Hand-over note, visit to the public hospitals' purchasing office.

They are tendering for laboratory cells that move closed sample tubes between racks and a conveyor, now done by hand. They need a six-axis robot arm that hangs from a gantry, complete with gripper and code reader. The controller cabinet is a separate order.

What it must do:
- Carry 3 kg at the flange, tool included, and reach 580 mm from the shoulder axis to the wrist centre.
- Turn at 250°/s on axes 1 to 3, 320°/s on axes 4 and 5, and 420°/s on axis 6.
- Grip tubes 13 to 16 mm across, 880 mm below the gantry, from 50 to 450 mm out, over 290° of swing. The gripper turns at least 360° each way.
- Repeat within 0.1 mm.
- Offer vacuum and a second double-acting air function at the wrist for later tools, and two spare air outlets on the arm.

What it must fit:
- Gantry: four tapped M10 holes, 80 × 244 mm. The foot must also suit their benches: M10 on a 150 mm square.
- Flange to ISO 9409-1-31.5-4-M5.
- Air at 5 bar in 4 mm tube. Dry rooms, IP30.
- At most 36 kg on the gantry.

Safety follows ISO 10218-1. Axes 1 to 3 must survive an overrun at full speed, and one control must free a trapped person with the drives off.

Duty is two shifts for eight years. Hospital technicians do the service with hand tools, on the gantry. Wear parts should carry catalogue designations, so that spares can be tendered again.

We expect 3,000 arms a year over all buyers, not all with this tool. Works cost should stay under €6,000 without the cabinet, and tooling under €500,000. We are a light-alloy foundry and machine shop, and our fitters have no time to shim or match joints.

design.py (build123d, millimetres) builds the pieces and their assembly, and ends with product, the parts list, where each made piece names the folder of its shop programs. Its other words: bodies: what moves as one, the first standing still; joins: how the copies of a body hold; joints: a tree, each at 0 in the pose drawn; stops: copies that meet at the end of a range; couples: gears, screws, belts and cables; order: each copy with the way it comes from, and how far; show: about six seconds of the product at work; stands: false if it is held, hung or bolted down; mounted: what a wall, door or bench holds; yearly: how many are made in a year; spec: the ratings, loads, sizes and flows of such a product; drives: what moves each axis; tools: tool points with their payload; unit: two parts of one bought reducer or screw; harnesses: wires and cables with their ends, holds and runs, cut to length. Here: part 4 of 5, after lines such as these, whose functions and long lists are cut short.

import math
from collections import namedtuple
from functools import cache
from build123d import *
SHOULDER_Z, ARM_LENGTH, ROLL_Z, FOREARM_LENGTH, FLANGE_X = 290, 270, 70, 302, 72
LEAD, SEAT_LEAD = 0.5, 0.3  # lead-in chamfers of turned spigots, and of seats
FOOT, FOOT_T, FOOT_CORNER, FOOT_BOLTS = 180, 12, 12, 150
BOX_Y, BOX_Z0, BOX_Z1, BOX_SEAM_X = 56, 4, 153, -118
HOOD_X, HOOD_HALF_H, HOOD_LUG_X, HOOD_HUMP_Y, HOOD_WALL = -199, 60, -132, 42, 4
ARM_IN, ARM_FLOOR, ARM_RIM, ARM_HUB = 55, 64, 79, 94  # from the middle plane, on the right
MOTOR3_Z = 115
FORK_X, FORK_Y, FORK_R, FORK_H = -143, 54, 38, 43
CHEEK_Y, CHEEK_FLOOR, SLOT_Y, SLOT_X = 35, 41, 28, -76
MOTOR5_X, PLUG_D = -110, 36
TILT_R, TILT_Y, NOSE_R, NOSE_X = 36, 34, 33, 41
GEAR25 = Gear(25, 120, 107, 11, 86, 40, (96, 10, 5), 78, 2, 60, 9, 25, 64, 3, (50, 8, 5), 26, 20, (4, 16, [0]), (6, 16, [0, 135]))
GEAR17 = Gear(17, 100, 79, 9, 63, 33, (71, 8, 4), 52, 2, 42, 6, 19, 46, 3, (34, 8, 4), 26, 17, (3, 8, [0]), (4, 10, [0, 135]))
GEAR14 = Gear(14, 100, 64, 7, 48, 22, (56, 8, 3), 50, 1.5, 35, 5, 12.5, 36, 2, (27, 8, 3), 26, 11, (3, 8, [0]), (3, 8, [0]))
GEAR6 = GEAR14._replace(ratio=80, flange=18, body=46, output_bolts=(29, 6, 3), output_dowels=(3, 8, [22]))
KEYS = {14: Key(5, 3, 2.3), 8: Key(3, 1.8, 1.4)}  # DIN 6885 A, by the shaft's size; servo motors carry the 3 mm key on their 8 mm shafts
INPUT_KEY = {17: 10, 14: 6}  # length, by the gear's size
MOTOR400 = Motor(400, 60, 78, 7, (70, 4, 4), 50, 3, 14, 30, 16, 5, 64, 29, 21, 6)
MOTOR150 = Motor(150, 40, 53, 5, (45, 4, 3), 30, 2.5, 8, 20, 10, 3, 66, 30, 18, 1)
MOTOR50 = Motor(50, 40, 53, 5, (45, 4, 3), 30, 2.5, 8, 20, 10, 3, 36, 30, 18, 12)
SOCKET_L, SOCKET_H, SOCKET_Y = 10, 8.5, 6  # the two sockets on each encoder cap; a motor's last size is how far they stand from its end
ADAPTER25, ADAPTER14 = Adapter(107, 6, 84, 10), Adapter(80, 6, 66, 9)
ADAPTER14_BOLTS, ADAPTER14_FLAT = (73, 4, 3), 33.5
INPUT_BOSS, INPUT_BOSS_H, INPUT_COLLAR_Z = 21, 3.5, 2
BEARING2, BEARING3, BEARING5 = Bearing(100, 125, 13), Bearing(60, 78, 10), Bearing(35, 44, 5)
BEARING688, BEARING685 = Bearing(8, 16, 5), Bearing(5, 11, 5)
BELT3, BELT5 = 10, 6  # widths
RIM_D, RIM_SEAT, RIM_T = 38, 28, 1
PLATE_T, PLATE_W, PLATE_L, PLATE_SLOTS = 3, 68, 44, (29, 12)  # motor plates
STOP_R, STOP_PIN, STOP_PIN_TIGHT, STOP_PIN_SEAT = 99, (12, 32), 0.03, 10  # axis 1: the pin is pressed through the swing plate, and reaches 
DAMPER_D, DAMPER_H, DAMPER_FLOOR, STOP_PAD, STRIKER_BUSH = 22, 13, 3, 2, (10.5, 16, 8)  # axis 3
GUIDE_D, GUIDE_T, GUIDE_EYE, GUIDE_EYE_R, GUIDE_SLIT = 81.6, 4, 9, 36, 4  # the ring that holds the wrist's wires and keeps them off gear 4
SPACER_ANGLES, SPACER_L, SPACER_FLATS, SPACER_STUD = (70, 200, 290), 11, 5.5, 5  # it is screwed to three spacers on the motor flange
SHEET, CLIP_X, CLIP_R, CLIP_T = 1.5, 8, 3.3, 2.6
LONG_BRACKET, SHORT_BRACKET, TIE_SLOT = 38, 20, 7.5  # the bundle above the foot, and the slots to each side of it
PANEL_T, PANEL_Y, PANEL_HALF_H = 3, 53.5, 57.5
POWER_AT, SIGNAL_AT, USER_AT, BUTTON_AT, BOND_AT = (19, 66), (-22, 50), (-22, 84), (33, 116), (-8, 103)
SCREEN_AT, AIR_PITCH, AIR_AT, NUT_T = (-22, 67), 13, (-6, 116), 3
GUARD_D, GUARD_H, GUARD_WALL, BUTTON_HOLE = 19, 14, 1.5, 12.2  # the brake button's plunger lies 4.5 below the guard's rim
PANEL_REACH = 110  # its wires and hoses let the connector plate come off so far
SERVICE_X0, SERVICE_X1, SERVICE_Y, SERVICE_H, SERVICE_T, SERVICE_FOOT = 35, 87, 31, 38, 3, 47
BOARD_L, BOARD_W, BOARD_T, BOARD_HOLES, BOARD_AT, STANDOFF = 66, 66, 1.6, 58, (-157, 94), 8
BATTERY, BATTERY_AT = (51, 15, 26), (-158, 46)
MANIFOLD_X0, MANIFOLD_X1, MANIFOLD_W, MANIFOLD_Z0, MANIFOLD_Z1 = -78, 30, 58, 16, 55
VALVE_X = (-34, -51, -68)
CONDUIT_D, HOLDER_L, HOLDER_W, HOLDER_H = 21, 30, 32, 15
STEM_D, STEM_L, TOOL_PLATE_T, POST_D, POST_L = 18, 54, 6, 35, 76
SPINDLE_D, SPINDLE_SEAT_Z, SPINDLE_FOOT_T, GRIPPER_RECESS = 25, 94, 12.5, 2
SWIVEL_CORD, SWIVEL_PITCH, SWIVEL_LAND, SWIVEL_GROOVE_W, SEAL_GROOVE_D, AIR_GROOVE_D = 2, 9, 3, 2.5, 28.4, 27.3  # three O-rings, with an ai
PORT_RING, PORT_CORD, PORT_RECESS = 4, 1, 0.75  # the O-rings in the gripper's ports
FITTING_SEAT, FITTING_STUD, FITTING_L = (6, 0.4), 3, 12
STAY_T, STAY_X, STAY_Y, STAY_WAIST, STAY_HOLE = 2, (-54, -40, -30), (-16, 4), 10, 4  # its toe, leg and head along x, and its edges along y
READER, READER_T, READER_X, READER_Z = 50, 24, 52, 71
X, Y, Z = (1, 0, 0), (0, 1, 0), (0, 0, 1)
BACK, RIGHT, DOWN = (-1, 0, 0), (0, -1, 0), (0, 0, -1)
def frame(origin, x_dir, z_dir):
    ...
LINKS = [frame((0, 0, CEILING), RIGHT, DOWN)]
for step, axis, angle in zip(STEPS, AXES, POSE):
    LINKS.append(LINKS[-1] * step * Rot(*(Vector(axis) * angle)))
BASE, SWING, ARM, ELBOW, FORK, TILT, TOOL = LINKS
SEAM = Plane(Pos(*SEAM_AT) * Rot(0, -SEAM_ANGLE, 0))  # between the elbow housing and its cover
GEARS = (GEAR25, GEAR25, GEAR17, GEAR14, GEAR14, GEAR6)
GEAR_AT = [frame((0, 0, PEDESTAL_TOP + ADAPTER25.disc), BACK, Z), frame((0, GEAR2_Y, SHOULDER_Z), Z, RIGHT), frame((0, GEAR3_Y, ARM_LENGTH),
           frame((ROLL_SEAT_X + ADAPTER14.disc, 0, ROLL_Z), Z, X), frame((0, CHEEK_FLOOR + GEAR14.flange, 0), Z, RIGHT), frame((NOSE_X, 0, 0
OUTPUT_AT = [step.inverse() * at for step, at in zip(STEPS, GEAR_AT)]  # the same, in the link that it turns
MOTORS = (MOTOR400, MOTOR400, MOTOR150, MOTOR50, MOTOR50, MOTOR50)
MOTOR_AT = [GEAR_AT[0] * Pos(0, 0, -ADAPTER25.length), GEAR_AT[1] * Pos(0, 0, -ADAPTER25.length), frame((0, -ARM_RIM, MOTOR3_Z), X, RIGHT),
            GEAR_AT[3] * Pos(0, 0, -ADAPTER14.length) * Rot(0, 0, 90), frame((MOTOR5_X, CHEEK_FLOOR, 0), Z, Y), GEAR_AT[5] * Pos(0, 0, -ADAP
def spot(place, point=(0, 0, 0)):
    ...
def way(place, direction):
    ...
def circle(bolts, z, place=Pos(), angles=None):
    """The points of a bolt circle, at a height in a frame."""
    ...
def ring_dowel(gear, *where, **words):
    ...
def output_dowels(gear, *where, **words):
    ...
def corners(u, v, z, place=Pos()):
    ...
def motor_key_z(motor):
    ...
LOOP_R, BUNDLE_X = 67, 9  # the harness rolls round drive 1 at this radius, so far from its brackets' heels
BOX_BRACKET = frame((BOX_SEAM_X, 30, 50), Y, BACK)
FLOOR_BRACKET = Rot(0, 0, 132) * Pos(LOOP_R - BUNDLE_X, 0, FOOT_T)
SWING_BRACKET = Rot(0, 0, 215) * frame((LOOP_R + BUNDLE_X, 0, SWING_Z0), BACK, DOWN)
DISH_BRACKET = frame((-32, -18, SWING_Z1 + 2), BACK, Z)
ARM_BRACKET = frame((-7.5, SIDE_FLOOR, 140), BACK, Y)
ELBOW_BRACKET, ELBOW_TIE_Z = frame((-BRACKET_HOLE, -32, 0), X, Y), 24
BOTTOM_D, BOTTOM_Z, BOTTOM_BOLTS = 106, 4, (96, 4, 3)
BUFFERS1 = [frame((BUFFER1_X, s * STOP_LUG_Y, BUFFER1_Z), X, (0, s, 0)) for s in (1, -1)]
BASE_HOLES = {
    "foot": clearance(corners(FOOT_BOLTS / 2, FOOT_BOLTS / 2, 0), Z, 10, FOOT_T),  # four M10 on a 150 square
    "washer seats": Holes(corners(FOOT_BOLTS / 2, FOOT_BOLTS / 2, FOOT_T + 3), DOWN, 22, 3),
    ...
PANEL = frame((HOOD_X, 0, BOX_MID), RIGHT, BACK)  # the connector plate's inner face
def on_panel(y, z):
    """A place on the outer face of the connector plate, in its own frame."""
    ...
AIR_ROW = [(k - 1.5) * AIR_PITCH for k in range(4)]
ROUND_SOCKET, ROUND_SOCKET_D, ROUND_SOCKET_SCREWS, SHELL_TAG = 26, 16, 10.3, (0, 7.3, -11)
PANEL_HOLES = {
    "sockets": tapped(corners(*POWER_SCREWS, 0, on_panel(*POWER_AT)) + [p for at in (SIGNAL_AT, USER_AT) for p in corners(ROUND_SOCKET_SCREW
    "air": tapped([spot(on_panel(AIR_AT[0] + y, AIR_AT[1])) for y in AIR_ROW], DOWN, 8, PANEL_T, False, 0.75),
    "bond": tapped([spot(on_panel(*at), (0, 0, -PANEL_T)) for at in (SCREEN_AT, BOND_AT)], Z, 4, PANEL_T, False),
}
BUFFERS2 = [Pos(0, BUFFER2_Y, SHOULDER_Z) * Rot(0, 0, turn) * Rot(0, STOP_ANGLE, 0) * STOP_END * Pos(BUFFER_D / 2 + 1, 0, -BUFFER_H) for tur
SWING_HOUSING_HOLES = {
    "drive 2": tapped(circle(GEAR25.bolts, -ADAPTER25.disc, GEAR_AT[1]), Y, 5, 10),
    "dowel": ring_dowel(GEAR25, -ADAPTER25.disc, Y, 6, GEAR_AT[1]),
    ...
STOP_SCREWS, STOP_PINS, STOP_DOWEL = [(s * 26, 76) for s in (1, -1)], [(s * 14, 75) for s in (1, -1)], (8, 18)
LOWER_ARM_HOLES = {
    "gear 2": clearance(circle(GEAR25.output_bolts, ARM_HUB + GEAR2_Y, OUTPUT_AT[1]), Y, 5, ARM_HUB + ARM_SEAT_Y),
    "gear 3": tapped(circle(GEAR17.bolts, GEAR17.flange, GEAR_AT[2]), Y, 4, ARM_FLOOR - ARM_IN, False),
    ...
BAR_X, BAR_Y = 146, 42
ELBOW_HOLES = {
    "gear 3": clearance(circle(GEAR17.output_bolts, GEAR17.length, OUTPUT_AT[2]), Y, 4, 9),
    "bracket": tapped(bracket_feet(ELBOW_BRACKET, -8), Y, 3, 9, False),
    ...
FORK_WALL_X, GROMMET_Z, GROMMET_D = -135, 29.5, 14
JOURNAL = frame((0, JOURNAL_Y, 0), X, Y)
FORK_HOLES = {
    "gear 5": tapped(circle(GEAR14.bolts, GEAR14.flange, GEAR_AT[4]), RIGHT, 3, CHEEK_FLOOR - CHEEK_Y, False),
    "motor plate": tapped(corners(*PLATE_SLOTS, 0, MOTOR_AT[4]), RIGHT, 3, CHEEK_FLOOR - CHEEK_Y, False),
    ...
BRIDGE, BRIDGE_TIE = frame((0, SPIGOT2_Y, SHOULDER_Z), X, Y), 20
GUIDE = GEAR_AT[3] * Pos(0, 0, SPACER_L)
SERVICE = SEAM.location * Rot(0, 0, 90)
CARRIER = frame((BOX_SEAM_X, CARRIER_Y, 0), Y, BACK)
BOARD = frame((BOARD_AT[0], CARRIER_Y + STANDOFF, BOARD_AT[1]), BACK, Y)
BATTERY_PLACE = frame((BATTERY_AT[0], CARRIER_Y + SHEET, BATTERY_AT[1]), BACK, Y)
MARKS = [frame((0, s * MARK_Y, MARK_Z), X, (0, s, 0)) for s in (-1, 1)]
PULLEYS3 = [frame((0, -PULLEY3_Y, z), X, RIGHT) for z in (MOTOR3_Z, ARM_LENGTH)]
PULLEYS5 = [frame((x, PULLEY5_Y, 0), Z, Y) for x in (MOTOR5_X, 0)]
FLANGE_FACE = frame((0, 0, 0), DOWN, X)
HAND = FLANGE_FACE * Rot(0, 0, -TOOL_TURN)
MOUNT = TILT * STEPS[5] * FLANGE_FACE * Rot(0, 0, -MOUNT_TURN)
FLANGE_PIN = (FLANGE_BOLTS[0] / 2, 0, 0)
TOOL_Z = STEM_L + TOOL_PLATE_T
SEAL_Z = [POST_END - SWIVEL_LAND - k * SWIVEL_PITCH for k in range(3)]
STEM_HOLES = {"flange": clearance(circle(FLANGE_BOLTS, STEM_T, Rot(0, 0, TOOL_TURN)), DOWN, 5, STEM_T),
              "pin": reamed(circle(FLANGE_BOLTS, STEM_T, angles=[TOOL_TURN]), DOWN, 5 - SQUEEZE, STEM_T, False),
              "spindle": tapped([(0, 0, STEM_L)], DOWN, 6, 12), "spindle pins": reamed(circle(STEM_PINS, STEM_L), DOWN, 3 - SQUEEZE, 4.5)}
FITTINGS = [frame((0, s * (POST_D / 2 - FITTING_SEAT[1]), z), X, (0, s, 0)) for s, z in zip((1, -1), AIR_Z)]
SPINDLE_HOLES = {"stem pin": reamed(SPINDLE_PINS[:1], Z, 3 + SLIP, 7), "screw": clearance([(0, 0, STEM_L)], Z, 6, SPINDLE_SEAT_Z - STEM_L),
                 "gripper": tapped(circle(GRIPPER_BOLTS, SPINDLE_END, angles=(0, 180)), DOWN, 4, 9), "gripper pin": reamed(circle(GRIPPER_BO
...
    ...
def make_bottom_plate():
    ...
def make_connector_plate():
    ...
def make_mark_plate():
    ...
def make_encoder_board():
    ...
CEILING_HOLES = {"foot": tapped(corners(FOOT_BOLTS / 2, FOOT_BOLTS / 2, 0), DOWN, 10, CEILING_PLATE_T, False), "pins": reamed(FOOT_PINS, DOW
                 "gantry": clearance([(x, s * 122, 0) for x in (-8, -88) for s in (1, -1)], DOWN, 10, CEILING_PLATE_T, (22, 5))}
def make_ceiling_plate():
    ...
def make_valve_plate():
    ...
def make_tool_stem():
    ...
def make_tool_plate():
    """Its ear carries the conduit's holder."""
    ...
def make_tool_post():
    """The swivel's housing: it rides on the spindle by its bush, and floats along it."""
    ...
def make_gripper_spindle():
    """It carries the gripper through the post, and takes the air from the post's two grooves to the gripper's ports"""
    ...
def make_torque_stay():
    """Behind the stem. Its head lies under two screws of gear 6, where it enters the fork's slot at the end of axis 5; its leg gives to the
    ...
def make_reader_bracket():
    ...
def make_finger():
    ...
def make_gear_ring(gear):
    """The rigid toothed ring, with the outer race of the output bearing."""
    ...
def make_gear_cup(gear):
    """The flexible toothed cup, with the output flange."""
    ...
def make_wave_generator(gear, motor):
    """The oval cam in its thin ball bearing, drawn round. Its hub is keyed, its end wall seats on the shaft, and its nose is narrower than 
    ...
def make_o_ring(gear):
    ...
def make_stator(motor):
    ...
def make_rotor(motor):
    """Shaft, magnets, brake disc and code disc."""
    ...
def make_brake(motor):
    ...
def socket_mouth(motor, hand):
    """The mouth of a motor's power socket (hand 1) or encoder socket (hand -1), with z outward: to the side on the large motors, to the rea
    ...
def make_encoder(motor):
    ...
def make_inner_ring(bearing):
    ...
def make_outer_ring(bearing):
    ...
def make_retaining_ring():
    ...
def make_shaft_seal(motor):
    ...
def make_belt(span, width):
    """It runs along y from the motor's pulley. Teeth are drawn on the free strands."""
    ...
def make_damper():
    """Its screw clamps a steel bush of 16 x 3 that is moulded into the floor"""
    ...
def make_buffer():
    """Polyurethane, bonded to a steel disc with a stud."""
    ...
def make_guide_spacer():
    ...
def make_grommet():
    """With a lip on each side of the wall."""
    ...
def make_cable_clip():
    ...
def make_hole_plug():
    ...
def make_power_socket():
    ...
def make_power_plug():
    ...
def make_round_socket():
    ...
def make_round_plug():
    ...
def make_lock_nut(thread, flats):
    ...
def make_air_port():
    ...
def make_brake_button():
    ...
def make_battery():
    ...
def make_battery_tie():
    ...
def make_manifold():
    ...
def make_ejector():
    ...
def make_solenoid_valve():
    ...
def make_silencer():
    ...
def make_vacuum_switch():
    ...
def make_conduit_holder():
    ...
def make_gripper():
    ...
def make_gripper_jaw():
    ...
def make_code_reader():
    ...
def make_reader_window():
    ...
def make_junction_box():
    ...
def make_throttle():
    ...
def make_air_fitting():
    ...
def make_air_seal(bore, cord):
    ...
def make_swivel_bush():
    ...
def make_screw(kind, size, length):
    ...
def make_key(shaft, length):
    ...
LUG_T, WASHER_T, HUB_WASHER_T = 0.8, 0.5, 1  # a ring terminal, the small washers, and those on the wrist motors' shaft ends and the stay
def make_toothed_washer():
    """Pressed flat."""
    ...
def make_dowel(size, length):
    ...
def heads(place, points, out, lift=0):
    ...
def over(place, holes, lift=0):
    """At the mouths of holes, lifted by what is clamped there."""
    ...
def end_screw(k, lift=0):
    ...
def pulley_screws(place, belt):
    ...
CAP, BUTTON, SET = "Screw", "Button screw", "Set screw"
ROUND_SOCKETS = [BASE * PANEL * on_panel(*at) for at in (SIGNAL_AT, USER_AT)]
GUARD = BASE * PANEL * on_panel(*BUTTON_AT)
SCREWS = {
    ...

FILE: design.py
    **{f"{end} pulley 3": (f"{end} 3", SET, 3, 10, pulley_screws(ARM * at, BELT3)) for end, at in zip(("rotor", "input"), PULLEYS3)},
    **{f"{end} pulley 5": (f"{end} 5", SET, 3, 10, pulley_screws(FORK * at, BELT5)) for end, at in zip(("rotor", "input"), PULLEYS5)},
}


def screws(*kind):
    screw = make_screw(*kind)
    return [place * screw for row in SCREWS.values() if row[1:4] == kind for place in row[4]]


def each(places, piece):
    return [place * piece for place in places]


def at_gears(*axes, z=0):
    return [LINKS[k - 1] * GEAR_AT[k - 1] * Pos(0, 0, z) for k in axes]


def at_outputs(*axes, z=0):
    return [LINKS[k] * OUTPUT_AT[k - 1] * Pos(0, 0, z) for k in axes]


def at_motors(*axes, z=0):
    return [LINKS[k - 1] * MOTOR_AT[k - 1] * Pos(0, 0, z) for k in axes]


RIMS = [place * Pos(0, 0, z) for place, belt in ((ARM * PULLEYS3[0], BELT3), (FORK * PULLEYS5[0], BELT5)) for z in (0, pulley_width(belt) - RIM_T)]
BUFFERS = [BASE * seat for seat in BUFFERS1] + [SWING * seat for seat in BUFFERS2]
AIR_PORTS = [place * Pos(*p) for place, holes in ((BASE * PANEL, PANEL_HOLES), (ELBOW * SERVICE, SERVICE_HOLES)) for p in holes["air"].at]
TIE_MOUNT = frame(FORK_HOLES["tie mount"].at[0], Z, RIGHT)
BELTED = {3: ("Elbow", 1), 5: ("Wrist", 2)}
ROTORS = [place * Rot(0, 0, -90 * (n == 4)) for n, place in enumerate(at_motors(1, 2, 3, 4, 5, 6), 1)]


def of_gear(axis, part):
    family, number = [("Large", 1), ("Large", 2), ("Elbow", 1), ("Wrist", 1), ("Wrist", 2), ("Flange", 1)][axis - 1]
    return f"{family} {part}-{number}"


def of_drive(axis, part):
    family, number = [("Large", 1), ("Large", 2), ("Elbow", 1), ("Wrist", 1), ("Wrist", 2), ("Wrist", 3)][axis - 1]
    return f"{family} {part}-{number}"


# Dowels and keys by sets, as the screws: the copy that they are pressed into, their kind and size, and their places
def gear_dowel(n, seat, z):
    gear = GEARS[n - 1]
    return seat, "Dowel", *gear.dowel[:2], over(at_gears(n)[0], ring_dowel(gear, z, DOWN, 0), -gear.dowel[1] / 2)

PINS = {
    **{f"gear {n}": gear_dowel(n, of_gear(n, "gear ring"), -ADAPTER25.disc / 2) for n in (1, 2)},
    "gear 3": gear_dowel(3, "Lower arm-1", GEAR17.flange),
    "gear 4": gear_dowel(4, "Small motor flange-1", 0),
    "gear 5": gear_dowel(5, "Wrist fork-1", GEAR14.flange),
    "gear 6": gear_dowel(6, "Tilt body-1", 0),
    **{f"output {n}": (of_gear(n, "flexspline"), "Dowel", *gear.output_dowels[:2], over(at_outputs(n)[0], output_dowels(gear, gear.length, DOWN, 0), -gear.output_dowels[1] / 2))
       for n, gear in enumerate(GEARS, 1)},
    "stop plate": ("Lower arm-1", "Dowel", *STOP_DOWEL, over(ARM, LOWER_ARM_HOLES["stop pins"], -7)),
    "drive 4": ("Small motor flange-1", "Dowel", 3, 8, over(ELBOW, ELBOW_HOLES["dowel 4"], -4)),
    "fork": ("Roll shaft-1", "Dowel", 3, 8, over(FORK, FORK_HOLES["dowel 4"], -4)),
    "gripper": ("Gripper spindle-1", "Dowel", 3, 8, over(TOOL * HAND, SPINDLE_HOLES["gripper pin"], -4)),
    **{f"rotor {n}": (of_drive(n, "motor rotor"), "Key", KEYS[motor.shaft].width, motor.key_l, [ROTORS[n - 1] * Pos(0, 0, motor_key_z(motor))]) for n, motor in enumerate(MOTORS, 1)},
    **{f"{hub} {n}": (f"{family} input shaft-1", "Key", PULLEY_KEY.width, INPUT_KEY[GEARS[n - 1].size], at_gears(n, z=z))
       for n, (family, _) in BELTED.items() for hub, z in zip(("pulley", "hub"), input_keys_z(GEARS[n - 1]))},
}


def pins(kind, size, length):
    piece = make_dowel(size, length) if kind == "Dowel" else make_key({key.width: shaft for shaft, key in KEYS.items()}[size], length)
    return [place * piece for row in PINS.values() if row[1:4] == (kind, size, length) for place in row[4]]


if __name__ == "__main__":
    assembly = Compound(children=[
        BASE * make_base(),  # Base-1
        BASE * make_ceiling_plate(),  # Ceiling plate-1
        BASE * make_base_cover(),  # Base cover-1
        BASE * Pos(0, 0, BOTTOM_Z - SHEET) * make_bottom_plate(),  # Bottom plate-1
        BASE * PANEL * make_connector_plate(),  # Connector plate-1
        GUARD * make_button_guard(),  # Button guard-1
        BASE * CARRIER * make_board_carrier(),  # Board carrier-1
        BASE * BOARD * make_encoder_board(),  # Encoder board-1
        SWING * make_swing_plate(),  # Swing plate-1
        SWING * make_swing_housing(),  # Swing housing-1
        *each([SWING * at for at in MARKS], make_mark_plate()),  # Mark plate
        SWING * BRIDGE * make_cable_bridge(),  # Cable bridge-1
        ARM * make_lower_arm(),  # Lower arm-1
        ARM * make_side_plate(),  # Side plate-1
        ARM * make_stop_plate(),  # Stop plate-1
        ARM * make_belt_cover(),  # Belt cover-1
        ARM * make_cable_cover(),  # Cable cover-1
        ELBOW * make_elbow_housing(),  # Elbow housing-1
        ELBOW * SEAM.location * make_elbow_cover(),  # Elbow cover-1
        ELBOW * SERVICE * make_service_bracket(),  # Service bracket-1
        ELBOW * SEAM.location * Pos(BAR_X, 0, 0) * make_cable_bar(),  # Cable bar-1
        *each([ELBOW * Pos(0, 0, ROLL_Z) * Rot(a, 0, 0) for a in (0, 180)], make_neck_shell()),  # Neck shell
        FORK * OUTPUT_AT[3] * Pos(0, 0, GEAR14.length) * make_roll_shaft(),  # Roll shaft-1
        ELBOW * GUIDE * make_cable_guide(),  # Cable guide-1
        FORK * make_wrist_fork(),  # Wrist fork-1
        FORK * make_wrist_cover(),  # Wrist cover-1
        FORK * JOURNAL * make_tilt_journal(),  # Tilt journal-1
        TILT * make_tilt_body(),  # Tilt body-1
        TILT * make_tilt_cap(),  # Tilt cap-1
        TOOL * FLANGE_FACE * make_tool_flange(),  # Tool flange-1
        SWING * SWING_BRACKET * make_long_cable_bracket(),  # Long cable bracket-1
        ELBOW * ELBOW_BRACKET * make_elbow_cable_bracket(),  # Elbow cable bracket-1
        *each([BASE * BOX_BRACKET, BASE * FLOOR_BRACKET, ARM * ARM_BRACKET, SWING * DISH_BRACKET], make_short_cable_bracket()),  # Short cable bracket

        *each(at_gears(1, 2), make_large_motor_flange()),  # Large motor flange
        *each(at_gears(4), make_small_motor_flange()),  # Small motor flange
        *each(at_motors(3, 5), make_motor_plate()),  # Motor plate
        *each(at_gears(3), make_elbow_input_cap()),  # Elbow input cap
        *each(at_gears(5), make_wrist_input_cap()),  # Wrist input cap
        *each(at_gears(3), make_elbow_input_shaft()),  # Elbow input shaft
        *each(at_gears(5), make_wrist_input_shaft()),  # Wrist input shaft
        *each([ARM * at for at in PULLEYS3], make_elbow_pulley()),  # Elbow pulley
        *each([FORK * at for at in PULLEYS5], make_wrist_pulley()),  # Wrist pulley
        *each(RIMS, make_pulley_rim()),  # Pulley rim
        ARM * PULLEYS3[0] * make_belt(ARM_LENGTH - MOTOR3_Z, BELT3),  # Elbow belt-1
        FORK * PULLEYS5[0] * make_belt(-MOTOR5_X, BELT5),  # Wrist belt-1

        *each(at_gears(1, 2), make_gear_ring(GEAR25)),  # Large gear ring
        *each(at_outputs(1, 2), make_gear_cup(GEAR25)),  # Large flexspline
        *each(at_gears(1, 2), make_wave_generator(GEAR25, MOTOR400)),  # Large wave generator
        *each(at_gears(3), make_gear_ring(GEAR17)),  # Elbow gear ring
        *each(at_outputs(3), make_gear_cup(GEAR17)),  # Elbow flexspline
        *each(at_gears(3), make_wave_generator(GEAR17, MOTOR150)),  # Elbow wave generator
        *each(at_gears(4, 5), make_gear_ring(GEAR14)),  # Wrist gear ring
        *each(at_outputs(4, 5), make_gear_cup(GEAR14)),  # Wrist flexspline
        *each(at_gears(4, 5), make_wave_generator(GEAR14, MOTOR50)),  # Wrist wave generator
        *each(at_gears(6), make_gear_ring(GEAR6)),  # Flange gear ring
        *each(at_outputs(6), make_gear_cup(GEAR6)),  # Flange flexspline
        *each(at_gears(6), make_wave_generator(GEAR6, MOTOR50)),  # Flange wave generator
        *each(at_gears(1, 2, z=0.3 - GEAR25.pilot_h), make_o_ring(GEAR25)),  # Large O-ring
        *each(at_gears(3, z=0.3 - GEAR17.pilot_h), make_o_ring(GEAR17)),  # Elbow O-ring
        *each(at_gears(4, 5, 6, z=0.3 - GEAR14.pilot_h), make_o_ring(GEAR14)),  # Wrist O-ring

        *each(at_motors(1, 2), make_stator(MOTOR400)),  # Large motor stator
        *each(at_motors(1, 2), make_rotor(MOTOR400)),  # Large motor rotor
        *each(at_motors(1, 2), make_brake(MOTOR400)),  # Large motor brake
        *each(at_motors(1, 2), make_encoder(MOTOR400)),  # Large motor encoder
        *each(at_motors(3), make_stator(MOTOR150)),  # Elbow motor stator
        *each(at_motors(3), make_rotor(MOTOR150)),  # Elbow motor rotor
        *each(at_motors(3), make_brake(MOTOR150)),  # Elbow motor brake
        *each(at_motors(3), make_encoder(MOTOR150)),  # Elbow motor encoder
        *each(at_motors(4, 5, 6), make_stator(MOTOR50)),  # Wrist motor stator
        *each(ROTORS[3:], make_rotor(MOTOR50)),  # Wrist motor rotor
        *each(at_motors(4, 5, 6), make_brake(MOTOR50)),  # Wrist motor brake
        *each(at_motors(4, 5, 6), make_encoder(MOTOR50)),  # Wrist motor encoder
        *each(at_motors(1, 2, z=MOTOR400.boss_h + 0.3), make_shaft_seal(MOTOR400)),  # Large shaft seal
        *each(at_motors(4, 6, z=MOTOR50.boss_h + 0.3), make_shaft_seal(MOTOR50)),  # Small shaft seal

        ARM * frame((0, ARM_IN, 0), X, Y) * make_inner_ring(BEARING2),  # Shoulder bearing inner-1
        ARM * frame((0, ARM_IN, 0), X, Y) * make_outer_ring(BEARING2),  # Shoulder bearing outer-1
        ELBOW * frame((0, ARM_IN, 0), X, Y) * make_inner_ring(BEARING3),  # Elbow bearing inner-1
        ELBOW * frame((0, ARM_IN, 0), X, Y) * make_outer_ring(BEARING3),  # Elbow bearing outer-1
        TILT * frame((0, -TILT_Y, 0), X, Y) * make_inner_ring(BEARING5),  # Tilt bearing inner-1
        TILT * frame((0, -TILT_Y, 0), X, Y) * make_outer_ring(BEARING5),  # Tilt bearing outer-1
        *each(at_gears(3, 5, z=INPUT_COLLAR_Z - BEARING688.width), make_inner_ring(BEARING688)),  # Input bearing inner
        *each(at_gears(3, 5, z=INPUT_COLLAR_Z - BEARING688.width), make_outer_ring(BEARING688)),  # Input bearing outer
        *each(at_gears(3, 5, z=INPUT_COLLAR_Z), make_retaining_ring()),  # Retaining ring
        *each(at_gears(3, z=GEAR17.cup) + at_gears(5, z=GEAR14.cup), make_inner_ring(BEARING685)),  # Pilot bearing inner
        *each(at_gears(3, z=GEAR17.cup) + at_gears(5, z=GEAR14.cup), make_outer_ring(BEARING685)),  # Pilot bearing outer
        *each(BUFFERS, make_buffer()),  # Buffer
        *each(over(SWING, SWING_HOUSING_HOLES["stop pin"], -STOP_PIN_SEAT), make_dowel(*STOP_PIN)),  # Stop pin
        *each(over(ARM, LOWER_ARM_HOLES["stop"]), make_damper()),  # Damper
        *each(over(ELBOW, ELBOW_HOLES["striker"]), ring(*STRIKER_BUSH)),  # Striker bush
        FORK * frame((SLOT_X, 0, 0), Y, X) * make_hole_plug(),  # Hole plug-1
        *each([FORK * frame((FORK_X, 0, GROMMET_Z), Y, X), FORK * frame((VALVE_GROMMET[0], VALVE_Y, VALVE_GROMMET[1]), X, Y)], make_grommet()),  # Grommet
        FORK * TIE_MOUNT * make_cable_clip(),  # Cable clip-1
        *each(heads(at_gears(4)[0], circle(ADAPTER14_BOLTS, 0, angles=SPACER_ANGLES), Z), make_guide_spacer()),  # Guide spacer

        BASE * PANEL * on_panel(*POWER_AT) * make_power_socket(),  # Power socket-1
        BASE * PANEL * on_panel(*POWER_AT) * make_power_plug(),  # Power plug-1
        *each(ROUND_SOCKETS, make_round_socket()),  # Round socket
        *each(ROUND_SOCKETS, make_round_plug()),  # Round plug
        *each(AIR_PORTS, make_air_port()),  # Air port
        *each([at * Pos(0, 0, -t) for at, t in zip(AIR_PORTS, [PANEL_T] * 4 + [SERVICE_T] * 4)], make_lock_nut(8, 10)),  # Air port nut
        GUARD * Pos(0, 0, -PANEL_T) * make_lock_nut(12, 15),  # Button nut-1
        GUARD * Pos(0, 0, GUARD_WALL) * make_brake_button(),  # Brake button-1
        BASE * BATTERY_PLACE * make_battery(),  # Battery-1
        BASE * BATTERY_PLACE * make_battery_tie(),  # Battery tie-1
        *each(heads(BASE * BOARD, corners(BOARD_HOLES / 2, BOARD_HOLES / 2, -STANDOFF), Z), ring(3, 4.2, STANDOFF)),  # Standoff

        FORK * make_valve_plate(),  # Valve plate-1
        FORK * make_manifold(),  # Manifold-1
        FORK * make_ejector(),  # Ejector-1
        *each([FORK * Pos(x, 0, 0) for x in VALVE_X], make_solenoid_valve()),  # Solenoid valve
        *each(heads(FORK, [(x, VALVE_Y - 30, -20) for x in VALVE_X], DOWN), make_silencer()),  # Silencer
        *each([FORK * Pos(x, VALVE_Y - 34, MANIFOLD_Z1) for x in (6, -56)], make_vacuum_switch()),  # Vacuum switch
        *each([FORK * WRIST_HOLDER, MOUNT * TOOL_HOLDER], make_conduit_holder()),  # Conduit holder
        TOOL * HAND * make_tool_stem(),  # Tool stem-1
        MOUNT * make_tool_plate(),  # Tool plate-1
        MOUNT * make_tool_post(),  # Tool post-1
        MOUNT * make_torque_stay(),  # Torque stay-1
        TOOL * HAND * make_gripper_spindle(),  # Gripper spindle-1
        MOUNT * Pos(0, 0, TOOL_Z + LEAD) * make_swivel_bush(),  # Swivel bush-1
        *each([MOUNT * Pos(0, 0, z) for z in SEAL_Z], make_air_seal(SPINDLE_D, SWIVEL_CORD)),  # Swivel O-ring
        *each(over(TOOL * GRIPPER, GRIPPER_PORTS, -PORT_RECESS / 2), make_air_seal(PORT_RING, PORT_CORD)),  # Port O-ring
        *each([MOUNT * at for at in FITTINGS], make_air_fitting()),  # Air fitting
        MOUNT * make_reader_bracket(),  # Reader bracket-1
        MOUNT * make_code_reader(),  # Code reader-1
        MOUNT * make_reader_window(),  # Reader window-1
        MOUNT * make_junction_box(),  # Junction box-1
        MOUNT * THROTTLE * make_throttle(),  # Throttle-1
        TOOL * GRIPPER * make_gripper(),  # Gripper-1
        *each([TOOL * at for at in JAWS], make_gripper_jaw()),  # Gripper jaw
        *each([TOOL * at for at in JAWS], make_finger()),  # Finger

        *each(over(BASE, CEILING_HOLES["pins"], -10), make_dowel(6, 16)),  # Foot pin
        *each(over(ARM, LOWER_ARM_HOLES["pins"], -5.5), make_dowel(4, 10)),  # Arm pin
        TOOL * FLANGE_FACE * Pos(FLANGE_PIN[0], 0, -5) * make_dowel(5, 10),  # Tool pin-1
        *each(over(TOOL * HAND, STEM_HOLES["spindle pins"], -4), make_dowel(3, 10)),  # Stem pin
        *pins("Dowel", 3, 8),  # Dowel 3x8
        *pins("Dowel", 4, 10),  # Dowel 4x10
        *pins("Dowel", 4, 16),  # Dowel 4x16
        *pins("Dowel", 6, 16),  # Dowel 6x16
        *pins("Dowel", *STOP_DOWEL),  # Dowel 8x18
        *pins("Key", 3, 6),  # Key 3x6
        *pins("Key", 3, 10),  # Key 3x10
        *pins("Key", 5, 16),  # Key 5x16
        *each(over(BASE, BASE_HOLES["earth"]) + over(BASE * PANEL, PANEL_HOLES["bond"]), make_toothed_washer()),  # Toothed washer
        *each(over(BASE, CEILING_HOLES["foot"], FOOT_T), ring(10.5, 20, 2)),  # Washer M10
        *each(over(ARM, LOWER_ARM_HOLES["motor plate"], PLATE_T) + over(FORK, FORK_HOLES["motor plate"], PLATE_T), ring(3.2, 7, WASHER_T)),  # Washer M3
        *each(end_screw(3) + end_screw(5), ring(3.2, 9, HUB_WASHER_T)),  # Hub washer
        *each(over(MOUNT, TOOL_PLATE_HOLES["stay"], STAY_T), ring(3.2, 9, HUB_WASHER_T)),  # Stay washer
        *screws(BUTTON, 3, 6),  # Button screw M3x6
        *screws(BUTTON, 3, 8),  # Button screw M3x8
        *screws(BUTTON, 3, 10),  # Button screw M3x10
        *screws(CAP, 3, 8),  # Screw M3x8
        *screws(CAP, 3, 10),  # Screw M3x10
        *screws(CAP, 3, 12),  # Screw M3x12
        *screws(CAP, 3, 16),  # Screw M3x16
        *screws(CAP, 3, 25),  # Screw M3x25
        *screws(CAP, 3, 60),  # Screw M3x60
        *screws(CAP, 4, 6),  # Screw M4x6
        *screws(CAP, 4, 8),  # Screw M4x8
        *screws(CAP, 4, 12),  # Screw M4x12
        *screws(CAP, 4, 14),  # Screw M4x14
        *screws(CAP, 4, 16),  # Screw M4x16
        *screws(CAP, 4, 20),  # Screw M4x20
        *screws(CAP, 5, 12),  # Screw M5x12
        *screws(CAP, 5, 16),  # Screw M5x16
        *screws(CAP, 5, 20),  # Screw M5x20
        *screws(CAP, 5, 25),  # Screw M5x25
        *screws(CAP, 5, 60),  # Screw M5x60
        *screws(CAP, 6, 50),  # Screw M6x50
        *screws(CAP, 10, 16),  # Screw M10x16
        *screws(CAP, 10, 20),  # Screw M10x20
        *screws(CAP, 10, 25),  # Screw M10x25
        *screws(SET, 3, 10),  # Set screw M3x10
    ])


# Names of copies
def copies(name, *numbers):
    return [f"{name}-{n}" for n in numbers or (1,)]


def numbered(sets, thread=""):
    names, count = {}, {}
    for label, (_, kind, size, length, places) in sets.items():
        piece = f"{kind} {thread}{size}x{length}"
        first = count.get(piece, 0) + 1
        names[label], count[piece] = copies(piece, *range(first, first + len(places))), first + len(places) - 1
    return names


SCREW_COPIES, PIN_COPIES = numbered(SCREWS, "M"), numbered(PINS)


def motor_copies(axis):
    return [of_drive(axis, "motor " + part) for part in ("rotor", "stator", "brake", "encoder")]


def bearing_copies(name, number=1):
    return [f"{name} bearing {part}-{number}" for part in ("inner", "outer")]


TERMINAL = ["Manifold-1", "Ejector-1", *copies("Solenoid valve", 1, 2, 3), *copies("Silencer", 1, 2, 3), *copies("Vacuum switch", 1, 2)]


# Wiring but for the conduit and the leads round the valves and the tool.
# The controller's cabinet holds the six servo amplifiers, the brake output, and the contactors that the stop button drops.
# A battery has to back its 24 V, and contacts to short motors 2 and 3 while the drives are off, so that the arm sinks slowly when the button frees the brakes.
#   Motors: 3 x 200 V from the amplifiers, through contacts 1 to 18 of the power socket; 2.8 A on axes 1 and 2, 1.5 A on axis 3, 0.6 A on axes 4 to 6, three times that for seconds.
#   Brakes: 24 V, 0.3 A each, all six on contacts 19 and 20 from the brake contactor; the button on the connector plate feeds them from contact 21 instead.
#   Earth: the socket's leading contact has a screw of its own in the base; a second screw bonds the connector plate and the six motors, and with them each link.
#   Encoders: 5 V, 50 mA each, from the encoder board, which takes 24 V, 0.15 A through the signal socket; a 3.6 V battery keeps the turns.
#     Each has a screened cable of twisted pairs, and its data pair goes straight through the board to its own amplifier. The screens are earthed by the board's standoffs,
#     and end on the tag of the signal socket's shell, which has a short lead to a screw in the connector plate.
#   User: ten wires of 0.5 A run unbroken to the valve terminal, which has a pole for each valve and switch. The last two are the code reader's RS-485 line, a screened twisted pair.
#     They leave the wrist through the valve plate, as a plug on top of the fork would catch the conduit at the end of axis 5's travel
#   Air: 5 bar; three hoses end at the elbow and the fourth goes on to the valves, so the elbow's fourth port is spare.
#     One 5/2 valve works the gripper; the outlets of the other two and of the ejector are plugged.
#   Tool: the terminal passes 24 V and the data pair through; their screened cable and two hoses follow the conduit to the junction box and the swivel in the post.
#     No lead crosses axis 6.
# The arm's harness is tied into the empty base. Each link is then threaded over its free end, and each tie and plug is closed while its place is still open.
# Across axes 2 and 3 its members lie loose, so that each bends and twists on its own; they are tied with the axis at mid travel.
# All that ends on the connector plate has a service loop in the box: the plate is wired, and the battery changed, with the plate held off.
ENCODER_PINS = ("+5V", "GND", "A{}", "B{}", "VBAT", "GND", "SCREEN")
LINK_PINS = (*[f"{line}{n}" for n in range(1, 7) for line in "AB"], "+24V", "GND", "SCREEN")
USER_WIRES, DATA_PAIR = ("USER24V", "USER0V", "VALVE1", "VALVE2", "VALVE3", "EJECTOR", "VACUUM1", "VACUUM2"), ("DATA_A", "DATA_B", "SCREEN")
COLOURS = ("red", "black", "blue", "violet", "orange", "brown", "white", "grey", "yellow", "pink")
GRIP = TOOL * HAND
PHASES = {400: ("AWG22", 2.8), 150: ("AWG24", 1.5), 50: ("AWG26", 0.6)}


def end(place, on, by, at, out, row=None, **words):
    return {"on": on, "by": by, "at": spot(place, at), "out": way(place, out), **({"row": way(place, row)} if row else {}), **words}


def contacts(place, on, by, columns, count, pitch, **tags):
    """The back of a panel socket."""
    pins = {str(k + 1): spot(place, ((k % columns - (columns - 1) / 2) * pitch, (k // columns - (count - 1) // columns / 2) * pitch, -8)) for k in range(count)}
    return end(place, on, by, (0, 0, -8), DOWN, X, pins=pins | tags)


def solder_cups(n):
    return contacts(ROUND_SOCKETS[n - 1], f"Round socket-{n}", "solder", 4, 14, 2.6, shell=spot(ROUND_SOCKETS[n - 1], SHELL_TAG))


def hold(place, at, along, **words):
    return {"at": spot(place, at), "along": way(place, along), **words}


def via(place, *points):
    return [spot(place, p) for p in points]


def round_drive_1(*points):
    return [spot(BASE * Rot(0, 0, angle), (LOOP_R, 0, z)) for angle, z in points]


def round_axis_4(x0, x1, turns):
    count = 6 * turns
    return [spot(ELBOW * Pos(x0 + (x1 - x0) * k / count, 0, ROLL_Z) * Rot(60 * k, 0, 0), (0, 0, 31)) for k in range(1, count)]


def round_axis_5(*stations):
    """A coil through stations (angle from the fork's nose, radius, y)."""
    points = [Vector(a) + (Vector(b) - Vector(a)) * (turn / (b[0] - a[0])) for a, b in zip(stations, stations[1:]) for turn in range(0, b[0] - a[0], 45)]
    return [spot(FORK * Rot(0, -angle, 0), (radius, y, 0)) for angle, radius, y in [*points, stations[-1]]]


def done(label):
    return SCREW_COPIES[label][-1]


def cores(nets, amps, first=1, screen=()):
    """Pin for pin, unless the screen has ends of its own."""
    return [[net, *(screen or [str(k)] * 2), "screen", amps] if net == "SCREEN" else [net, str(k), str(k), COLOURS[(k - 1) % len(COLOURS)], amps] for k, net in enumerate(nets, first)]


def reader_cable(start, finish):
    return {"kind": "grey 2x2x0.08 screened robot cable", "d": 3.5, "from": start, "to": finish, "cores": cores(USER_WIRES[:2] + DATA_PAIR, 0.15)}


def motor_plugs(n, after):
    return {f"{name} {n}": end(at_motors(n)[0] * socket_mouth(MOTORS[n - 1], hand), of_drive(n, "motor encoder"), plug, (0, 0, 0), Z, X, after=after)
            for name, plug, hand in (("motor", "Micro-Fit 2x3", 1), ("encoder", "JST GH 7", -1))}

def pair_plugs(harness, out, **words):
    """The leads of motor 6 part from the arm's harness in the fork's right cheek."""
    return {name: end(FORK, "Wrist fork-1", plug, (-68, -47.5, z), out, Z, mates=f"{harness}.{name}", **words) for name, plug, z in (("motor pair", "Micro-Fit 2x3", 14), ("encoder pair", "PicoBlade 7", 27))}


def motor_leads(n):
    """Each lead's net, its source in the base, its wire and its current."""
    size, amps = PHASES[MOTORS[n - 1].watts]
    leads = [*[(f"{phase}{n}", f"power.{3 * n - 2 + k}", f"{size} {colour}", amps) for k, (phase, colour) in enumerate(zip("UVW", ("brown", "black", "grey")))],
             ("PE", "earths.1", f"{size} green-yellow", 0), ("BRAKE", "brakes.1", "AWG26 yellow", 0.3), ("0V", "returns.1", "AWG26 blue", 0.3)]
    return [(net, source, f"{wire} flex PTFE 600 V", load) for net, source, wire, load in leads]


def hose(start, finish):
    return {"kind": "blue PU hose 4x2.5", "d": 4, "from": start, "to": finish}


ENDS = {
    "power": contacts(BASE * PANEL * on_panel(*POWER_AT), "Power socket-1", "ferrule", 4, 25, 5.5),
    "user in": solder_cups(2),
    "button": end(GUARD, "Brake button-1", "solder", (0, 0, GUARD_WALL - 14), DOWN, X, pitch=4),
    **{f"earth {n}": end(BASE * Pos(-WASHER_T, 0, 0), screw, "ring M4", at, RIGHT, BACK, after=screw) for n, (screw, at) in enumerate(zip(SCREW_COPIES["earth"], BASE_HOLES["earth"].at), 1)},
    "bond": end(BASE, done("bond"), "ring M4", (HOOD_X + WASHER_T, *BOND_AT), Y, X),
    **{name: {"by": "splice", **hold(BASE, (x, 40, 72), Z)} for name, x in (("earths", -134), ("returns", -141), ("brakes", -148))},
    **{f"J{n}": {"board": "Encoder board-1", "ref": f"J{n}", "keyed": "numbered sleeves", "after": done("board")} for n in range(1, 7)},
    **motor_plugs(1, done("gear 1")), **motor_plugs(2, done("gear 2")), **motor_plugs(3, done("side plate")), **motor_plugs(4, done("drive 4")), **motor_plugs(5, done("motor 5")),
    **pair_plugs("Tilt", BACK, after=done("tie mount")),
    "valve air": end(FORK, "Manifold-1", "fitting", (MANIFOLD_X0, VALVE_Y - 22, 26), BACK, after="Manifold-1"),
    "terminal": end(FORK, "Manifold-1", "M12 12", (MANIFOLD_X0, VALVE_Y - 26, 44), BACK, after="Manifold-1", fitted_in_place=True),
    **{f"air {n}": end(place, f"Air port-{n}", "fitting", (0, 0, -10), DOWN) for n, place in enumerate(AIR_PORTS[:7], 1)},
}
WIRES = [["PE", "power.25", "earth 1.1", "AWG18 green-yellow"], ["PE", "earth 2.1", "earths.1", "AWG18 green-yellow"], ["PE", "bond.1", "earths.1", "AWG18 green-yellow"],
         ["BRAKE", "power.19", "brakes.1", "AWG22 yellow", 1.8], ["0V", "power.20", "returns.1", "AWG22 blue", 1.8],
         ["24V", "power.21", "button.1", "AWG22 red", 1.8], ["BRAKE", "button.2", "brakes.1", "AWG22 yellow", 1.8], ["SCREEN>PE", "user in.shell", "earths.1", "AWG22 green-yellow"]]
WIRES += [[net, f"user in.{pin}", f"terminal.{pin}", f"AWG28 flex PTFE 600 V {colour}", amps] for net, pin, _, colour, amps in cores(USER_WIRES, 0.5)]
CABLES = [*[hose(f"air {n}", f"air {n + 4}") for n in (1, 2, 3)], hose("air 4", "valve air"),
          {"kind": "1x2x0.08 screened robot cable", "d": 1.8, "from": "user in", "to": "terminal", "cores": cores(DATA_PAIR, 0.05, len(USER_WIRES) + 1, ("shell", "11"))}]
for n, far in enumerate((1, 2, 3, 4, 5, "pair"), 1):
    WIRES += [[net, source, f"motor {far}.{k}", wire, load] for k, (net, source, wire, load) in enumerate(motor_leads(n), 1)]
    CABLES.append({"kind": "3x2x0.05 screened robot cable", "d": 2.7, "from": f"J{n}", "to": f"encoder {far}", "cores": cores([net.format(n) for net in ENCODER_PINS], 0.05)})
TILT_CORES = cores([net.format(6) for net in ENCODER_PINS], 0.05)

HOLDS = {
    "box": hold(BASE, (BOX_SEAM_X - 12, 21, 50), X, tie="Short cable bracket-1"),
    "fan": hold(BASE, (-156, 30, 38), X),
    "floor": hold(BASE * FLOOR_BRACKET, (BUNDLE_X, 0, SHORT_BRACKET), Y, tie="Short cable bracket-2"),
    "swing": hold(SWING * SWING_BRACKET, (BUNDLE_X, 0, LONG_BRACKET), Y, tie="Long cable bracket-1", after=done("swing bracket")),  # while the swing plate hangs over the barrel
    "dish": hold(SWING * DISH_BRACKET, (-7.5, 0, SHORT_BRACKET), (0, -0.9, 0.4), tie="Short cable bracket-4", after=done("dish bracket")),
    "shoulder": hold(SWING, (0, 44, 251), Y, after=done("gear 2")),
    "bridge": hold(SWING * BRIDGE, (0, BRIDGE_TIE, 20), Y, tie="Cable bridge-1", after=done("bridge")),
    "arm": hold(ARM * ARM_BRACKET, (-7, 0, SHORT_BRACKET), Y, tie="Short cable bracket-3", after=done("arm bracket")),
    "elbow": hold(ELBOW * ELBOW_BRACKET, (-6.5, -ELBOW_TIE_Z, SHORT_BRACKET), Y, tie="Elbow cable bracket-1", after=done("arm bracket")),
    "bar": hold(ELBOW * SEAM.location, (BAR_X, 0, 7), X, tie="Cable bar-1", after=done("cable bar")),
    "guide": hold(ELBOW * GUIDE, (GUIDE_EYE_R, 0, GUIDE_T / 2), Z, by="Cable guide-1", after="Cable guide-1"),
    "fork": hold(FORK, ((FORK_X + FORK_WALL_X) / 2, 0, GROMMET_Z), X, by="Grommet-1", after="Grommet-1"),
    "valves": hold(FORK, (VALVE_GROMMET[0], VALVE_Y + 3, VALVE_GROMMET[1]), Y, after="@valve plate"),
}
RUNS = [
    ["power", 160, *via(BASE, (-168, 12, 58), (-150, -6, 36), (-158, -16, 19), (-176, 2, 18), (-177, 26, 27)), "fan", 31, "box"],
    {"via": ["user in", 205, *via(BASE, (-160, -12, 86), (-122, -14, 76), (-112, -16, 46), (-132, -8, 24), (-154, 10, 34)), "box"], "cover": "sleeve"},
    *[["fan", 46, name] for name in ("earths", "returns", "brakes")],
    ["fan", 185, *via(BASE, (-174, 42, 56), (-162, 42, 92), (-138, 36, 110), (-146, 30, 130)), "button"],
    ["fan", 195, *via(BASE, (-176, 36, 56), (-160, 32, 88), (-138, 24, 100), (-156, 22, 112), (-186, 18, 103)), "bond"],
    *[["fan", 112, *via(BASE, (-152, 40, 56), (-150, 28, 84), (-128, 10, z - 4)), f"earth {n}"] for n, (_, _, z) in enumerate(BASE_HOLES["earth"].at, 1)],
    *[[f"J{n}", length, *via(BASE, (-160, 0, 66)), "box"] for n, length in enumerate((125, 125, 115, 115, 100, 105), 1)],
    *[[f"air {n}", 230, *via(BASE, (-140, y - 2, 128), (-112, y - 2, 112), (-132, y, 90), (-168, 10 + y / 2, 72)), "box"] for n, y in enumerate(AIR_ROW, 1)],
    *[["box", length, *via(BASE, (-86, y + 4, 34)), name] for name, length, y in (("motor 1", 116, -SOCKET_Y), ("encoder 1", 112, SOCKET_Y))],
    ["box", 105, *via(BASE, (-82, 20, 42)), "floor"],
    {"via": ["floor", 550, *round_drive_1((100, 30), (58, 28), (15, 32), (-15, 46), (-27, 81), (-15, 116), (15, 130), (70, 132), (125, 132), (180, 130)), "swing"], "cover": "braid"},
    ["swing", 122, *via(SWING, (-28, -62, 142), (-18, -60, 172)), "dish", 95, *via(SWING, (-12, 8, 230)), "shoulder", 55, *via(SWING, (0, 66, 251)), "bridge"],
    *[["shoulder", length, *via(SWING, (-32, 52, 262), (-36, 62, 296), (-30, 72, 326), (-16, 74, 337)), name] for name, length in (("motor 2", 140), ("encoder 2", 150))],
    ["bridge", 170, "arm", 245, *via(ARM, (0, 86, 228), (-2, 58, 262), (-12, 14, 266)), "elbow"],
    *[["arm", length, *via(ARM, (18, 72, z)), name] for name, length, z in (("motor 3", 85, 118), ("encoder 3", 105, 112))],
    *[["elbow", length, f"air {n}"] for n, length in ((5, 69), (6, 69), (7, 73))],
    *[["elbow", length, *via(ELBOW, (-20, -22, z)), name] for name, length, z in (("motor 4", 65, 54), ("encoder 4", 80, 62))],
    ["elbow", 150, *via(ELBOW, (-14, 8, 48), (2, 26, 64), (26, 16, 94)), "bar"],
    {"via": ["bar", 44, "guide", 485, *round_axis_4(118, 138, 2), "fork"], "cover": "sleeve"},
    ["fork", 85, *via(FORK, (-104, -8, 31), (-93, -36, 29)), "motor 5"], ["fork", 122, *via(FORK, (-98, -8, 31), (-86, -34, 30), (-100, -52, 27)), "encoder 5"],
    ["fork", 82, *via(FORK, (-114, -22, 32)), "valves", 52, "valve air"], {"via": ["valves", 70, *via(FORK, (-126, -78, 25), (-140, -86, 35)), "terminal"], "cover": "sleeve"},
    *[["fork", 100, *via(FORK, (-100, -6, 31), (-91, -34, z)), name] for name, z in (("motor pair", 21), ("encoder pair", 31))],
]
HARNESSES = [
    {"name": "Arm", "after": done("box bracket"), "ends": ENDS, "holds": HOLDS, "runs": RUNS, "wires": WIRES, "cables": CABLES},
    # only the data pair is screened here, as the whole cable is too stiff for axis 5; the leads are threaded through the journal before motor 6 goes in,
    # and lie round the axis like a clock spring, which winds and unwinds in the right cheek
    {"name": "Tilt", "after": done("journal"), "ends": {**pair_plugs("Arm", X, after=done("tie mount")), **motor_plugs(6, done("motor 6"))},
     "holds": {"clip": hold(FORK * TIE_MOUNT, (CLIP_X, 0, CLIP_R), Y, by="Cable clip-1", after=done("tie mount")),
               "tilt": hold(TILT, (-31, -18.5, -18.5), X, tie=of_drive(6, "motor brake"), after=done("motor 6"))},
     "runs": [["motor pair", 24, "clip"], ["encoder pair", 31, "clip"], ["tilt", 48, *via(TILT, (-56, -10, -22)), "motor 6"], ["tilt", 70, *via(TILT, (-56, -18, -12)), "encoder 6"],
              {"via": ["tilt", 360, *round_axis_5((-20, 20, -24), (115, 12, -25), (250, 12, -46), (340, 14, -50), (835, 28, -47)), "clip"], "cover": "sleeve"}],
     "wires": [*[[net, f"motor pair.{k}", f"motor 6.{k}", wire, load] for k, (net, _, wire, load) in enumerate(motor_leads(6), 1)],
               *[[net, f"encoder pair.{pin}", f"encoder 6.{pin}", f"AWG28 flex PTFE 600 V {colour}", amps] for net, pin, _, colour, amps in TILT_CORES if pin in "1256"]],
     "cables": [{"kind": "1x2x0.05 screened robot cable", "d": 1.6, "from": "encoder pair", "to": "encoder 6", "cores": [core for core in TILT_CORES if core[1] in "347"]}]},
    {"name": "Link", "after": "Encoder board-1",
     "ends": {"socket": solder_cups(1), "J7": {"board": "Encoder board-1", "ref": "J7"}, "plate": end(BASE, SCREW_COPIES["bond"][0], "ring M4", (HOOD_X + WASHER_T, *SCREEN_AT), Y, X)},
     "runs": [["socket", 205, *via(BASE, (-150, -18, 52), (-124, -2, 72), (-136, 20, 92)), "J7"], ["socket", 45, *via(BASE, (-180, -8, 60)), "plate"]],
     "wires": [["SCREEN>PE", "socket.shell", "plate.1", "AWG22 green-yellow"]],
     "cables": [{"kind": "7x2x0.08 screened cable", "d": 4.8, "from": "socket", "to": "J7", "cores": cores(LINK_PINS, 0.15, screen=("shell", "15"))}]},
    {"name": "Battery", "after": "Encoder board-1",
     "ends": {"pack": end(BASE * BATTERY_PLACE, "Battery-1", "lead", (-18, 0, BATTERY[1]), Z, X, pitch=2), "J8": {"board": "Encoder board-1", "ref": "J8"}},
     "runs": [["pack", 45, "J8"]], "wires": [["BAT", "pack.1", "J8.1", "AWG26 red", 0.01], ["GND", "pack.2", "J8.2", "AWG26 black", 0.01]]},
    {"name": "Tool",
     "ends": {**{f"valve {n}": end(FORK, "Manifold-1", "fitting", (MANIFOLD_X0, VALVE_Y - y, 26), BACK) for n, y in ((1, 38), (2, 48))},
              "throttle": end(MOUNT * THROTTLE, "Throttle-1", "fitting", (0, THROTTLE_L, THROTTLE_H), Y), "port": end(MOUNT * FITTINGS[0], "Air fitting-1", "fitting", (0, 0, FITTING_L), Z),
              "bus": end(FORK, "Manifold-1", "mould", (MANIFOLD_X0, VALVE_Y - 44, 44), BACK), "box": end(MOUNT, "Junction box-1", "mould", (-39, -21, TOOL_Z + 22), RIGHT)},
     "holds": {"wrist": hold(FORK * WRIST_HOLDER, (0, 0, HOLDER_H), X, by="Conduit holder-1"), "tool": hold(MOUNT * TOOL_HOLDER, (0, 0, HOLDER_H), X, by="Conduit holder-2")},
     "runs": [*[[name, length, *via(FORK, (-126, VALVE_Y - 40, z)), "wrist"] for name, length, z in (("valve 1", 120, 6), ("valve 2", 125, 12), ("bus", 145, 28))],
              {"via": ["wrist", CONDUIT_L, *via(FORK, (-100, -90, -125), (-5, -65, -165), (100, -10, -100)), *via(MOUNT * TOOL_HOLDER, (70, 0, 50)), "tool"], "cover": "conduit 15"},
              ["tool", 122, *via(MOUNT, (-36, 32, 42), (-18, 18, 45), (16, 26, 45)), "throttle"], ["tool", 150, *via(MOUNT, (-44, 50, 56), (-24, 66, 92), (-4, 62, 112)), "port"],
              ["tool", 168, *via(MOUNT, (-52, 16, 38), (-46, -46, 56)), "box"]],
     "cables": [hose("valve 1", "throttle"), hose("valve 2", "port"), reader_cable("bus", "box")]},
    {"name": "Grip", "ends": {"out": end(MOUNT * THROTTLE, "Throttle-1", "fitting", (0, -THROTTLE_L, THROTTLE_H), RIGHT), "port": end(MOUNT * FITTINGS[1], "Air fitting-2", "fitting", (0, 0, FITTING_L), Z)},
     "runs": [["out", 130, *via(MOUNT, (26, -44, 52), (10, -64, 88)), "port"]], "cables": [hose("out", "port")]},
    {"name": "Reader", "ends": {"box": end(MOUNT, "Junction box-1", "mould", (-39, 21, TOOL_Z + 45), Y), "reader": end(MOUNT, "Code reader-1", "mould", (READER_X + 12, -READER / 2, 60), RIGHT)},
     "holds": {"ear": hold(MOUNT * TOOL_HOLDER, (0, EAR_TIE_Y, -TOOL_PLATE_T - 2), X, tie="Tool plate-1")},
     "runs": [["box", 100, *via(MOUNT, (-42, 44, 90), (-28, 32, 66)), "ear", 260, *via(MOUNT, (44, 50, 76), (78, 32, 104), (94, -10, 118), (84, -54, 98), (70, -50, 70)), "reader"]],
     "cables": [reader_cable("box", "reader")]},
]

# Order of assembly
def put(names, place=None, direction=Z, travel=60, **words):
    step = {"put": [names] if isinstance(names, str) else names, **words}
    return step | {"from": way(place, direction), "travel": travel} if place else step


def tighten(label, travel=40):
    return put(SCREW_COPIES[label], SCREWS[label][4][0], Z, SCREWS[label][3] + travel)


def set_screws(label):
    return [put(name, place) for name, place in zip(SCREW_COPIES[label], SCREWS[label][4])]


def press(label, direction=Z, travel=30):
    return put(PIN_COPIES[label], PINS[label][4][0], direction, travel)


def around(label, link, direction, names=None):
    """Screws round the barrel come in from the side."""
    sideways = [Vector(place.position.X, place.position.Y).normalized() * 90 for place in SCREWS[label][4]]
    return [put(name, path=[way(link, Vector(direction) * 30), tuple(out)]) for name, out in zip(names or SCREW_COPIES[label], sideways)]


def group(name, steps, place, direction, travel):
    return [{"group": name, "steps": steps}, put("@" + name, place, direction, travel)]


def gear_unit(axis):
    """Its dowels are pressed in aside, with an anvil in the open cup; then it goes over the wave generator."""
    dowels = [press(f"output {axis}")] + [press(f"gear {axis}", DOWN)] * (GEARS[axis - 1] == GEAR25)
    return group(f"reducer {axis}", [put([of_gear(axis, "gear ring"), of_gear(axis, "flexspline")]), *dowels], at_gears(axis)[0], Z, 60)


def inline_drive(axis, seal, *washer):
    """Onto a motor flange: seal and motor from behind; key, wave generator, O-ring and gear from the front."""
    at = at_gears(axis)[0]
    dowel = [] if GEARS[axis - 1] == GEAR25 else [press(f"gear {axis}")]
    return [*dowel, put(seal, at, DOWN, 80), put(motor_copies(axis), at, DOWN, 100), tighten(f"motor {axis}", 120), press(f"rotor {axis}", X, 12),
            put(of_gear(axis, "wave generator"), at), *[put(name, at) for name in washer], tighten(f"hub {axis}"), put(of_drive(axis, "O-ring"), at), *gear_unit(axis)]


def belt_drive(axis, family, number):
    """The gear with its input shaft and pulley, then the motor on its plate, its pulley and the belt."""
    at, motor = at_gears(axis)[0], at_motors(axis)[0]
    shaft = [put(f"{family} input shaft-1"), put(bearing_copies("Input", number), at, DOWN), put(f"{family} input cap-1", at, DOWN), put(f"Retaining ring-{number}", at),
             press(f"hub {axis}", X), put(of_gear(axis, "wave generator"), at), put(bearing_copies("Pilot", number), at),
             put(of_drive(axis, "O-ring"), at), *gear_unit(axis),
             press(f"pulley {axis}", X, 60), put(f"{family} pulley-2", motor), *set_screws(f"input pulley {axis}")]
    wheel = [put(f"{family} pulley-1"), put(f"Pulley rim-{2 * number - 1}", motor, DOWN), put(f"Pulley rim-{2 * number}", motor)]
    first = [press(f"gear {axis}", DOWN), *group(f"gear {axis}", shaft, at, DOWN, 70), tighten(f"gear {axis}")]
    return first, [put(f"Motor plate-{number}", motor), put(copies("Washer M3", *range(4 * number - 3, 4 * number + 1)), motor), tighten(f"plate {axis}"),
                   *group(f"motor {axis}", [put(motor_copies(axis)), press(f"rotor {axis}", X)], motor, DOWN, 180), tighten(f"motor {axis}", 150),
                   *group(f"pulley {axis}", wheel, motor, Z, 40), *set_screws(f"rotor pulley {axis}"), put(f"{family} belt-1", in_place="wound")]


GEAR3_STEPS, MOTOR3_STEPS = belt_drive(3, "Elbow", 1)
GEAR5_STEPS, MOTOR5_STEPS = belt_drive(5, "Wrist", 2)
LID = ELBOW * SEAM.location
ORDER = [
    put("Base-1"), put("Short cable bracket-2", BASE, Z, 170), tighten("floor bracket", 170), put("Short cable bracket-1", BASE, BACK), tighten("box bracket"),
    *[put(f"Buffer-{n}", BUFFERS[n - 1]) for n in (1, 2)],
    *group("drive 1", [put("Large motor flange-1"), *inline_drive(1, "Large shaft seal-1"), tighten("retain 1")], BASE, Z, 180), tighten("gear 1"),
    *group("swing plate", [put("Swing plate-1"), put("Stop pin-1", SWING, DOWN), put("Long cable bracket-1", SWING, DOWN), tighten("swing bracket", 60)], SWING, Z, 70), tighten("output 1"),
    put("Short cable bracket-4", SWING), tighten("dish bracket"),
    put("Swing housing-1", SWING), *around("swing rim", SWING, DOWN), *[put(f"Buffer-{n}", BUFFERS[n - 1], Z, 120) for n in (3, 4)],
    put("Mark plate-1", SWING, RIGHT), tighten("right mark"), put("Mark plate-2", SWING, Y), tighten("left mark"),
    *group("drive 2", [put("Large motor flange-2"), *inline_drive(2, "Large shaft seal-2"), tighten("retain 2")], SWING, RIGHT, 200), tighten("gear 2", 60),
    put(bearing_copies("Shoulder"), SWING, Y), put("Cable bridge-1", SWING, Y), tighten("bridge"),
    *group("lower arm", [put("Lower arm-1"), press("stop plate", Z, 130), put("Stop plate-1", ARM, Y, 130), tighten("stop plate", 120), put(copies("Arm pin", 1, 2), ARM, Y),
                         put("Damper-1", ARM, Y), tighten("stop 3")], ARM, RIGHT, 180), tighten("output 2"), *GEAR3_STEPS,
    *group("elbow", [put("Elbow housing-1"), put("Striker bush-1", ELBOW, X, 90), tighten("striker 3", 90), put(bearing_copies("Elbow"), ELBOW, Y)], ELBOW, Y, 170), tighten("output 3", 110),
    put("Elbow cable bracket-1", path=[way(ELBOW, (0, 10, 0)), way(ELBOW, (0, 0, 130))]), tighten("elbow bracket", 110), *MOTOR3_STEPS,
    put("Side plate-1", ARM, Y), tighten("side plate"), put("Short cable bracket-3", ARM, Y), tighten("arm bracket"),
    *group("drive 4", [put("Small motor flange-1"), press("drive 4", DOWN), *inline_drive(4, "Small shaft seal-1", "Hub washer-1"), tighten("gear 4")], ELBOW, X, 140), tighten("drive 4"),
    put(copies("Guide spacer", 1, 2, 3), ELBOW, X), put("Cable guide-1", ELBOW, X), tighten("guide"), put("Cable bar-1", LID), tighten("cable bar"),
    *group("service bracket", [put("Service bracket-1"), put(copies("Air port", 5, 6, 7, 8), LID), put(copies("Air port nut", 5, 6, 7, 8), LID, DOWN)], LID, Z, 60), tighten("service bracket"),
    put("Roll shaft-1", FORK, X), press("fork", DOWN), put("Wrist fork-1", FORK, X), tighten("output 4", 180), put("Hole plug-1", FORK, X, 130), put("Grommet-1", in_place="threaded"),
    *group("tilt body", [put("Tilt body-1"), put(bearing_copies("Tilt"), TILT, RIGHT)], FORK, X, 90), *GEAR5_STEPS, tighten("output 5", 90),
    put("Tilt journal-1", FORK, RIGHT), tighten("journal"), *MOTOR5_STEPS, put("Cable clip-1", FORK, RIGHT), tighten("tie mount"),
    *inline_drive(6, "Small shaft seal-2", "Hub washer-2"), put("Torque stay-1", MOUNT), tighten("gear 6"), put("Tool flange-1", GRIP), tighten("output 6"),
    *group("carrier", [put("Board carrier-1"), put(copies("Standoff", 1, 2, 3, 4), BASE, RIGHT)], BASE, BACK, 60),
    tighten("carrier", 80), put("Battery-1", BASE, BACK, 80), put("Battery tie-1", in_place="tied"), put("Encoder board-1", BASE, Y, 100), tighten("board", 100),
    put(copies("Toothed washer", 1, 2), BASE, BACK), tighten("earth"),
    put("Base cover-1", BASE, BACK, 90), tighten("base cover", 70),
    *group("panel", [put("Connector plate-1"), put("Button guard-1", BASE, BACK), put([*copies("Air port", 1, 2, 3, 4), "Brake button-1"], BASE, BACK),
                     put([*copies("Air port nut", 1, 2, 3, 4), "Button nut-1"], BASE, X), put(["Power socket-1", *copies("Round socket", 1, 2)], BASE, BACK),
                     tighten("power socket"), tighten("round sockets"), put(copies("Toothed washer", 3, 4), BASE, X), tighten("bond")], BASE, BACK, PANEL_REACH), tighten("panel"),
    put("Bottom plate-1", BASE, DOWN), tighten("bottom plate"), put("Belt cover-1", ARM, RIGHT), tighten("belt cover"), put("Cable cover-1", ARM, Y), tighten("cable cover"),
